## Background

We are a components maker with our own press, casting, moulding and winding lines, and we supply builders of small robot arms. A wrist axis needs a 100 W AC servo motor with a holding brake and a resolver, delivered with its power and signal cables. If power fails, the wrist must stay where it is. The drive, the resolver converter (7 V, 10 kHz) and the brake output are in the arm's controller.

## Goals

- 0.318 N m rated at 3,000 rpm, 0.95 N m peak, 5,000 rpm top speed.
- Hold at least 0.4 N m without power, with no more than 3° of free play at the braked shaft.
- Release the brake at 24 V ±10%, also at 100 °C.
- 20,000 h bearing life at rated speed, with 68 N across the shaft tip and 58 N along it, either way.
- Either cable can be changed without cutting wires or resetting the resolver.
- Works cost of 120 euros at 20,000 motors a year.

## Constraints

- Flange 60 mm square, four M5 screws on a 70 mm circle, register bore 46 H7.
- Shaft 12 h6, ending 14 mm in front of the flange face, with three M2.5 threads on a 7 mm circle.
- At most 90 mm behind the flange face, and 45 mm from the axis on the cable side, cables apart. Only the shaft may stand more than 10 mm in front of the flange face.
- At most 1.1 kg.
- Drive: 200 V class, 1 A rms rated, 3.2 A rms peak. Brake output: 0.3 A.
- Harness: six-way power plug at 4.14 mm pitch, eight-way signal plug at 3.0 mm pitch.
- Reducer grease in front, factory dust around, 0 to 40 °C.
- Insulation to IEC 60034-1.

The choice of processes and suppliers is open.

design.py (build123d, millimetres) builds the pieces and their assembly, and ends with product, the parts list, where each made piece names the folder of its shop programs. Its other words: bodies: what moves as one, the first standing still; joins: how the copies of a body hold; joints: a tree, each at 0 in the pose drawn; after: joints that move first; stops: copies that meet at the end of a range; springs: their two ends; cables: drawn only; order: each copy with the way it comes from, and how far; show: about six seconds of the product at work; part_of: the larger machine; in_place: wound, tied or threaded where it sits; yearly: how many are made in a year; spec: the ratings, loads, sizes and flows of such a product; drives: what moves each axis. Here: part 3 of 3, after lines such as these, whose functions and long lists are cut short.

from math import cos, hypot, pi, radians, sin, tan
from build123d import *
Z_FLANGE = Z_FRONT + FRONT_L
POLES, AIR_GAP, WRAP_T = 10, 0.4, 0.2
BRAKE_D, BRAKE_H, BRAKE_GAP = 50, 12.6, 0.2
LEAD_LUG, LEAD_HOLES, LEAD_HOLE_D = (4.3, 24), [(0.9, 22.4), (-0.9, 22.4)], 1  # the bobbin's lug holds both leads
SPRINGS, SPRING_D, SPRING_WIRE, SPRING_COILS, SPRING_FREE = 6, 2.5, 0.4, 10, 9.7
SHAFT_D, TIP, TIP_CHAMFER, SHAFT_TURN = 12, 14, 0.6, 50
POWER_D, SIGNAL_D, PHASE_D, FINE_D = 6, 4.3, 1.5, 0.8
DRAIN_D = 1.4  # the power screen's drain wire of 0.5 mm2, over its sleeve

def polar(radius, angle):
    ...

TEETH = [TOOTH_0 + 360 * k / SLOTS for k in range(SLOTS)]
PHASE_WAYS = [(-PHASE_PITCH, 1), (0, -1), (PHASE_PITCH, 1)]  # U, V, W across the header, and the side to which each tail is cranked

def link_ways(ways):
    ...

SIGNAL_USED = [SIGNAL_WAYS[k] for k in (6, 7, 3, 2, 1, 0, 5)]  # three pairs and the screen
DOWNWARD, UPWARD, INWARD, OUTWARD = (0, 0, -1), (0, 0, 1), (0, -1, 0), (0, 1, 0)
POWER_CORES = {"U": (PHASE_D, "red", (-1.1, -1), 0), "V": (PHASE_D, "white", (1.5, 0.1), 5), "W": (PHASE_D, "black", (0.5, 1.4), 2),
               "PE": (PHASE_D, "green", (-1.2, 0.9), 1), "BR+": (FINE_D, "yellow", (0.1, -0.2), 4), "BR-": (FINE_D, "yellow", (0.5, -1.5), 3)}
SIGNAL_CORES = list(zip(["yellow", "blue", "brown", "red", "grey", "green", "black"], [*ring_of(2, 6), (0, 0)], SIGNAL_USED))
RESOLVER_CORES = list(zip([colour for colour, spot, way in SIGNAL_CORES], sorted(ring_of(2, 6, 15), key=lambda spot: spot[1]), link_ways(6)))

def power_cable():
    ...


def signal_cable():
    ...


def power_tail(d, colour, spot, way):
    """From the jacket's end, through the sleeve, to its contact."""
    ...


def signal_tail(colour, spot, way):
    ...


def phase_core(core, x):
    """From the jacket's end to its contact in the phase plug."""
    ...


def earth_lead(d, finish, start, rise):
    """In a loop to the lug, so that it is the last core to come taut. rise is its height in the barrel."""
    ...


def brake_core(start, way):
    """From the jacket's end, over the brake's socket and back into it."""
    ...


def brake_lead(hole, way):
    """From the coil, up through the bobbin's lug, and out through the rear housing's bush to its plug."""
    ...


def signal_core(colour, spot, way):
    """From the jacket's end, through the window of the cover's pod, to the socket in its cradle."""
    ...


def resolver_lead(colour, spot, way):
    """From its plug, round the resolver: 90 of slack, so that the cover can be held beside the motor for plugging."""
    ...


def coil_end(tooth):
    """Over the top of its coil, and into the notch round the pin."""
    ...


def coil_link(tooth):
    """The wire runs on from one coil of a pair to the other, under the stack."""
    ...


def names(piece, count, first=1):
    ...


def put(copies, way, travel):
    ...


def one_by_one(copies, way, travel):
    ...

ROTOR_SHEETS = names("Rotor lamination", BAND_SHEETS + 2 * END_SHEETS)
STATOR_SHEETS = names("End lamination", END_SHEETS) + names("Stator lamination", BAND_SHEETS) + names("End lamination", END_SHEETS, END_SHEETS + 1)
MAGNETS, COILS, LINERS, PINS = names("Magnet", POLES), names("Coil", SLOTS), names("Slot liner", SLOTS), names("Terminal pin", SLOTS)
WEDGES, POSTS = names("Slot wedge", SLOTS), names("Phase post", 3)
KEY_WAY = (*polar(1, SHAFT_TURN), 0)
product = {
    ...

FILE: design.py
    # Supply, all from the robot's controller. It holds the fuses and the overload limit, and its stop circuit cuts the phases and the brake rail:
    #   phases U, V, W: servo drive, 200 V class, 1 A rated, 3.2 A peak; power plug, power cable (0.5 mm2), phase plug and header, connection board, twelve coils in star
    #   earth PE: power plug, power cable, ring terminal under its own screw on the rear housing; the stator dowel carries it on to the band and
    #     the front housing, and the core pin to every sheet. The sleeved drain wire of the power cable's screen is crimped in the same terminal:
    #     two leads of 0.5 mm2, which fill it to the middle of its range
    #   brake rail: the controller's brake output, 24 V DC, 0.3 A; power plug, power cable (0.14 mm2), brake socket and plug, brake coil
    #   resolver: the controller's resolver converter, 7 V 10 kHz, 50 mA; signal plug, signal cable (excitation, sine and cosine pairs), resolver socket and plug,
    #     resolver stator. The screen is earthed at the controller's end only, through the signal plug's seventh contact
    # Each core runs on unbroken inside its jacket, and is drawn only where it is out of it
    "cables": [
        power_cable(), *[power_tail(*core) for core in POWER_CORES.values()],
        earth_lead(PHASE_D, "green plastic", (0.4, -2), -DRAIN_D / 2), earth_lead(DRAIN_D, "black plastic", (-1.7, -1.2), PHASE_D / 2),
        *[phase_core(core, x) for core, (x, way) in zip("UVW", PHASE_WAYS)],
        *map(brake_core, [(1.2, 1.7), (0.2, 1.8)], reversed(link_ways(2))), *map(brake_lead, LEAD_HOLES, reversed(link_ways(2))),
        *map(coil_end, TEETH), *map(coil_link, TEETH[::2]),
        signal_cable(), *[signal_tail(*core) for core in SIGNAL_CORES],
        *[signal_core(*core) for core in RESOLVER_CORES], *[resolver_lead(*core) for core in RESOLVER_CORES],
    ],
    "order": [
        # The motor is built up on its shaft. For each press the shaft's far end stands on the anvil, so that no force goes through a bearing's balls.
        put("Shaft-1", UPWARD, 10), put("Balance ring-1", DOWNWARD, 65), put("Key-2", KEY_WAY, 15),
        {"group": "rotor core", "steps": one_by_one(ROTOR_SHEETS, UPWARD, 5)}, put("@rotor core", DOWNWARD, 65),
        put("Balance ring-2", DOWNWARD, 50),
        *[put(magnet, (*polar(1, SHAFT_TURN + 360 * k / POLES), 0), 10) for k, magnet in enumerate(MAGNETS)],
        {"put": ["Magnet wrap-1"], "in_place": "wound"},
        put("Key-1", KEY_WAY, 15), put("Brake hub-1", DOWNWARD, 45),
        {"group": "front", "steps": [
            put("Front housing-1", UPWARD, 30), put("Pilot-1", UPWARD, 20),
            put(["Front outer ring-1", "Front inner ring-1"], DOWNWARD, 30), put("Bore clip-1", DOWNWARD, 20)]},
        # The shaft stands on its tail, and a sleeve through the pilot's bore presses the inner ring on. Clip and seal go on over a thin guard on the shaft.
        put("@front", UPWARD, 45), put("Shaft clip-1", UPWARD, 20), put(["Lip seal-1", "Seal spring-1"], UPWARD, 15), put("Pilot O-ring-1", UPWARD, 15),
        {"group": "stator", "steps": [
            *one_by_one(STATOR_SHEETS, UPWARD, 5), put(["Core pin-1", "Stator dowel-1"], UPWARD, 20),
            put(LINERS, UPWARD, 20), put("Insulator-1", UPWARD, 10), put("Insulator-2", DOWNWARD, 10),
            put(PINS, UPWARD, 10), *[{"put": [coil], "in_place": "wound"} for coil in COILS], put(WEDGES, UPWARD, 25),
            {"group": "board", "steps": [put("Connection board-1", UPWARD, 10), put(["Phase header-1", *POSTS], DOWNWARD, 10)]}, put("@board", UPWARD, 15)]},
        put("@stator", DOWNWARD, 70),
        {"group": "rear", "steps": [
            put("Rear housing-1", UPWARD, 10), put("Brake pin-1", DOWNWARD, 10), put("Brake bush-1", OUTWARD, 10),
            put("Shim-1", UPWARD, 35), put("Wave washer-1", UPWARD, 35), put(["Rear outer ring-1", "Rear inner ring-1"], UPWARD, 35),
            # A mandrel in the poles' bore centres the friction disc until the plate screws have closed the brake on it.
            {"group": "brake", "steps": [
                put("Brake body-1", UPWARD, 10),
                {"group": "brake winding", "steps": [
                    put("Brake bobbin-1", UPWARD, 10), {"put": ["Brake coil-1"], "in_place": "wound"}, {"put": ["Coil tape-1"], "in_place": "wound"}]},
                put("@brake winding", UPWARD, 15), put(names("Brake spring", SPRINGS), UPWARD, 15), put("Armature-1", UPWARD, 10),
                put(names("Brake spacer", 3), UPWARD, 10), put("Friction disc-1", UPWARD, 10), put("Brake plate-1", UPWARD, 10), put(names("Plate screw", 3), UPWARD, 15)]},
            # The brake's plug is led out through the bush while the housing is open.
            put("@brake", UPWARD, 35), put(names("Brake screw", 3), DOWNWARD, 15)]},
        # The hub meets the closed brake's disc 10 short of home, and the shaft is turned until it slips in. The press begins 6.2 short of home,
        # with a sleeve through the lip on the inner ring. The shaft's output end stands on the anvil, and the flange on a nest round it.
        put("@rear", DOWNWARD, 50), put(names("Tie washer", 4), DOWNWARD, 45), put(names("Tie screw", 4), DOWNWARD, 55),
        put(["Resolver rotor-1", "Resolver stator-1"], DOWNWARD, 20), put("Tail disc-1", DOWNWARD, 10), put("Tail screw-1", DOWNWARD, 15),
        # The resolver's leads stand straight out, in the clamp ring's gap and between its screws, until the cover goes on.
        put("Clamp ring-1", DOWNWARD, 20), put(names("Serrated washer", 3), DOWNWARD, 20), put(names("Clamp screw", 3), DOWNWARD, 20),
        put("Cover O-ring-1", DOWNWARD, 20),
        # The signal cable's socket comes in through the pod's window. The resolver is plugged into it in the open cover, held beside the motor.
        {"group": "cover", "steps": [
            put("Cover-1", UPWARD, 10), put(["Resolver socket-1", "Resolver plug-1", *names("Resolver contact", 6)], UPWARD, 20),
            put("Signal grommet-1", OUTWARD, 10), put("Signal cap-1", OUTWARD, 10), put(names("Cap screw", 2), OUTWARD, 12)]},
        put("@cover", DOWNWARD, 22), put(names("Cover screw", 4), DOWNWARD, 25),
        put("Outlet gasket-1", OUTWARD, 15), put(["Phase plug-1", *names("Phase contact", 3)], DOWNWARD, 10),
        put("Earth lug-1", OUTWARD, 15), put("Serrated washer-4", OUTWARD, 15), put("Earth screw-1", OUTWARD, 15),
        put(["Brake socket-1", "Brake plug-1", *names("Brake contact", 2)], OUTWARD, 15),
        put("Power grommet-1", OUTWARD, 15), put("Power outlet-1", OUTWARD, 15), put(names("Outlet screw", 4), OUTWARD, 18),
        put("Label-1", (-1, 0, 0), 10),
        # Sleeves and plugs come already shrunk and crimped on their cables
        put(["Power sleeve-1", "Signal sleeve-1"], UPWARD, 15),
        put(["Power plug-1", *names("Power contact", 6)], UPWARD, 20), put(["Signal plug-1", *names("Signal contact", len(SIGNAL_USED))], UPWARD, 20),
    ],
    "show": [{"move": {"brake": BRAKE_GAP}, "seconds": 0.5}, {"move": {"shaft": 720}, "seconds": 2.2}, {"move": {"shaft": 600}, "seconds": 0.8},
             {"move": {"shaft": 0}, "seconds": 2}, {"move": {"brake": 0}, "seconds": 0.5}],
    "spec": {
        "grams": 900,
        "volts": 200, "watts": 100,
        "mates": [["Front housing-1", "PCD 70"]],
        "loads": [{"on": "Shaft-1", "newtons": 68, "way": [1, 0, 0], "at": [0, 0, Z_FLANGE + TIP]},
                  {"on": "Shaft-1", "newtons": 58, "way": [0, 0, -1], "at": [0, 0, Z_FLANGE + TIP]}],
    },
}
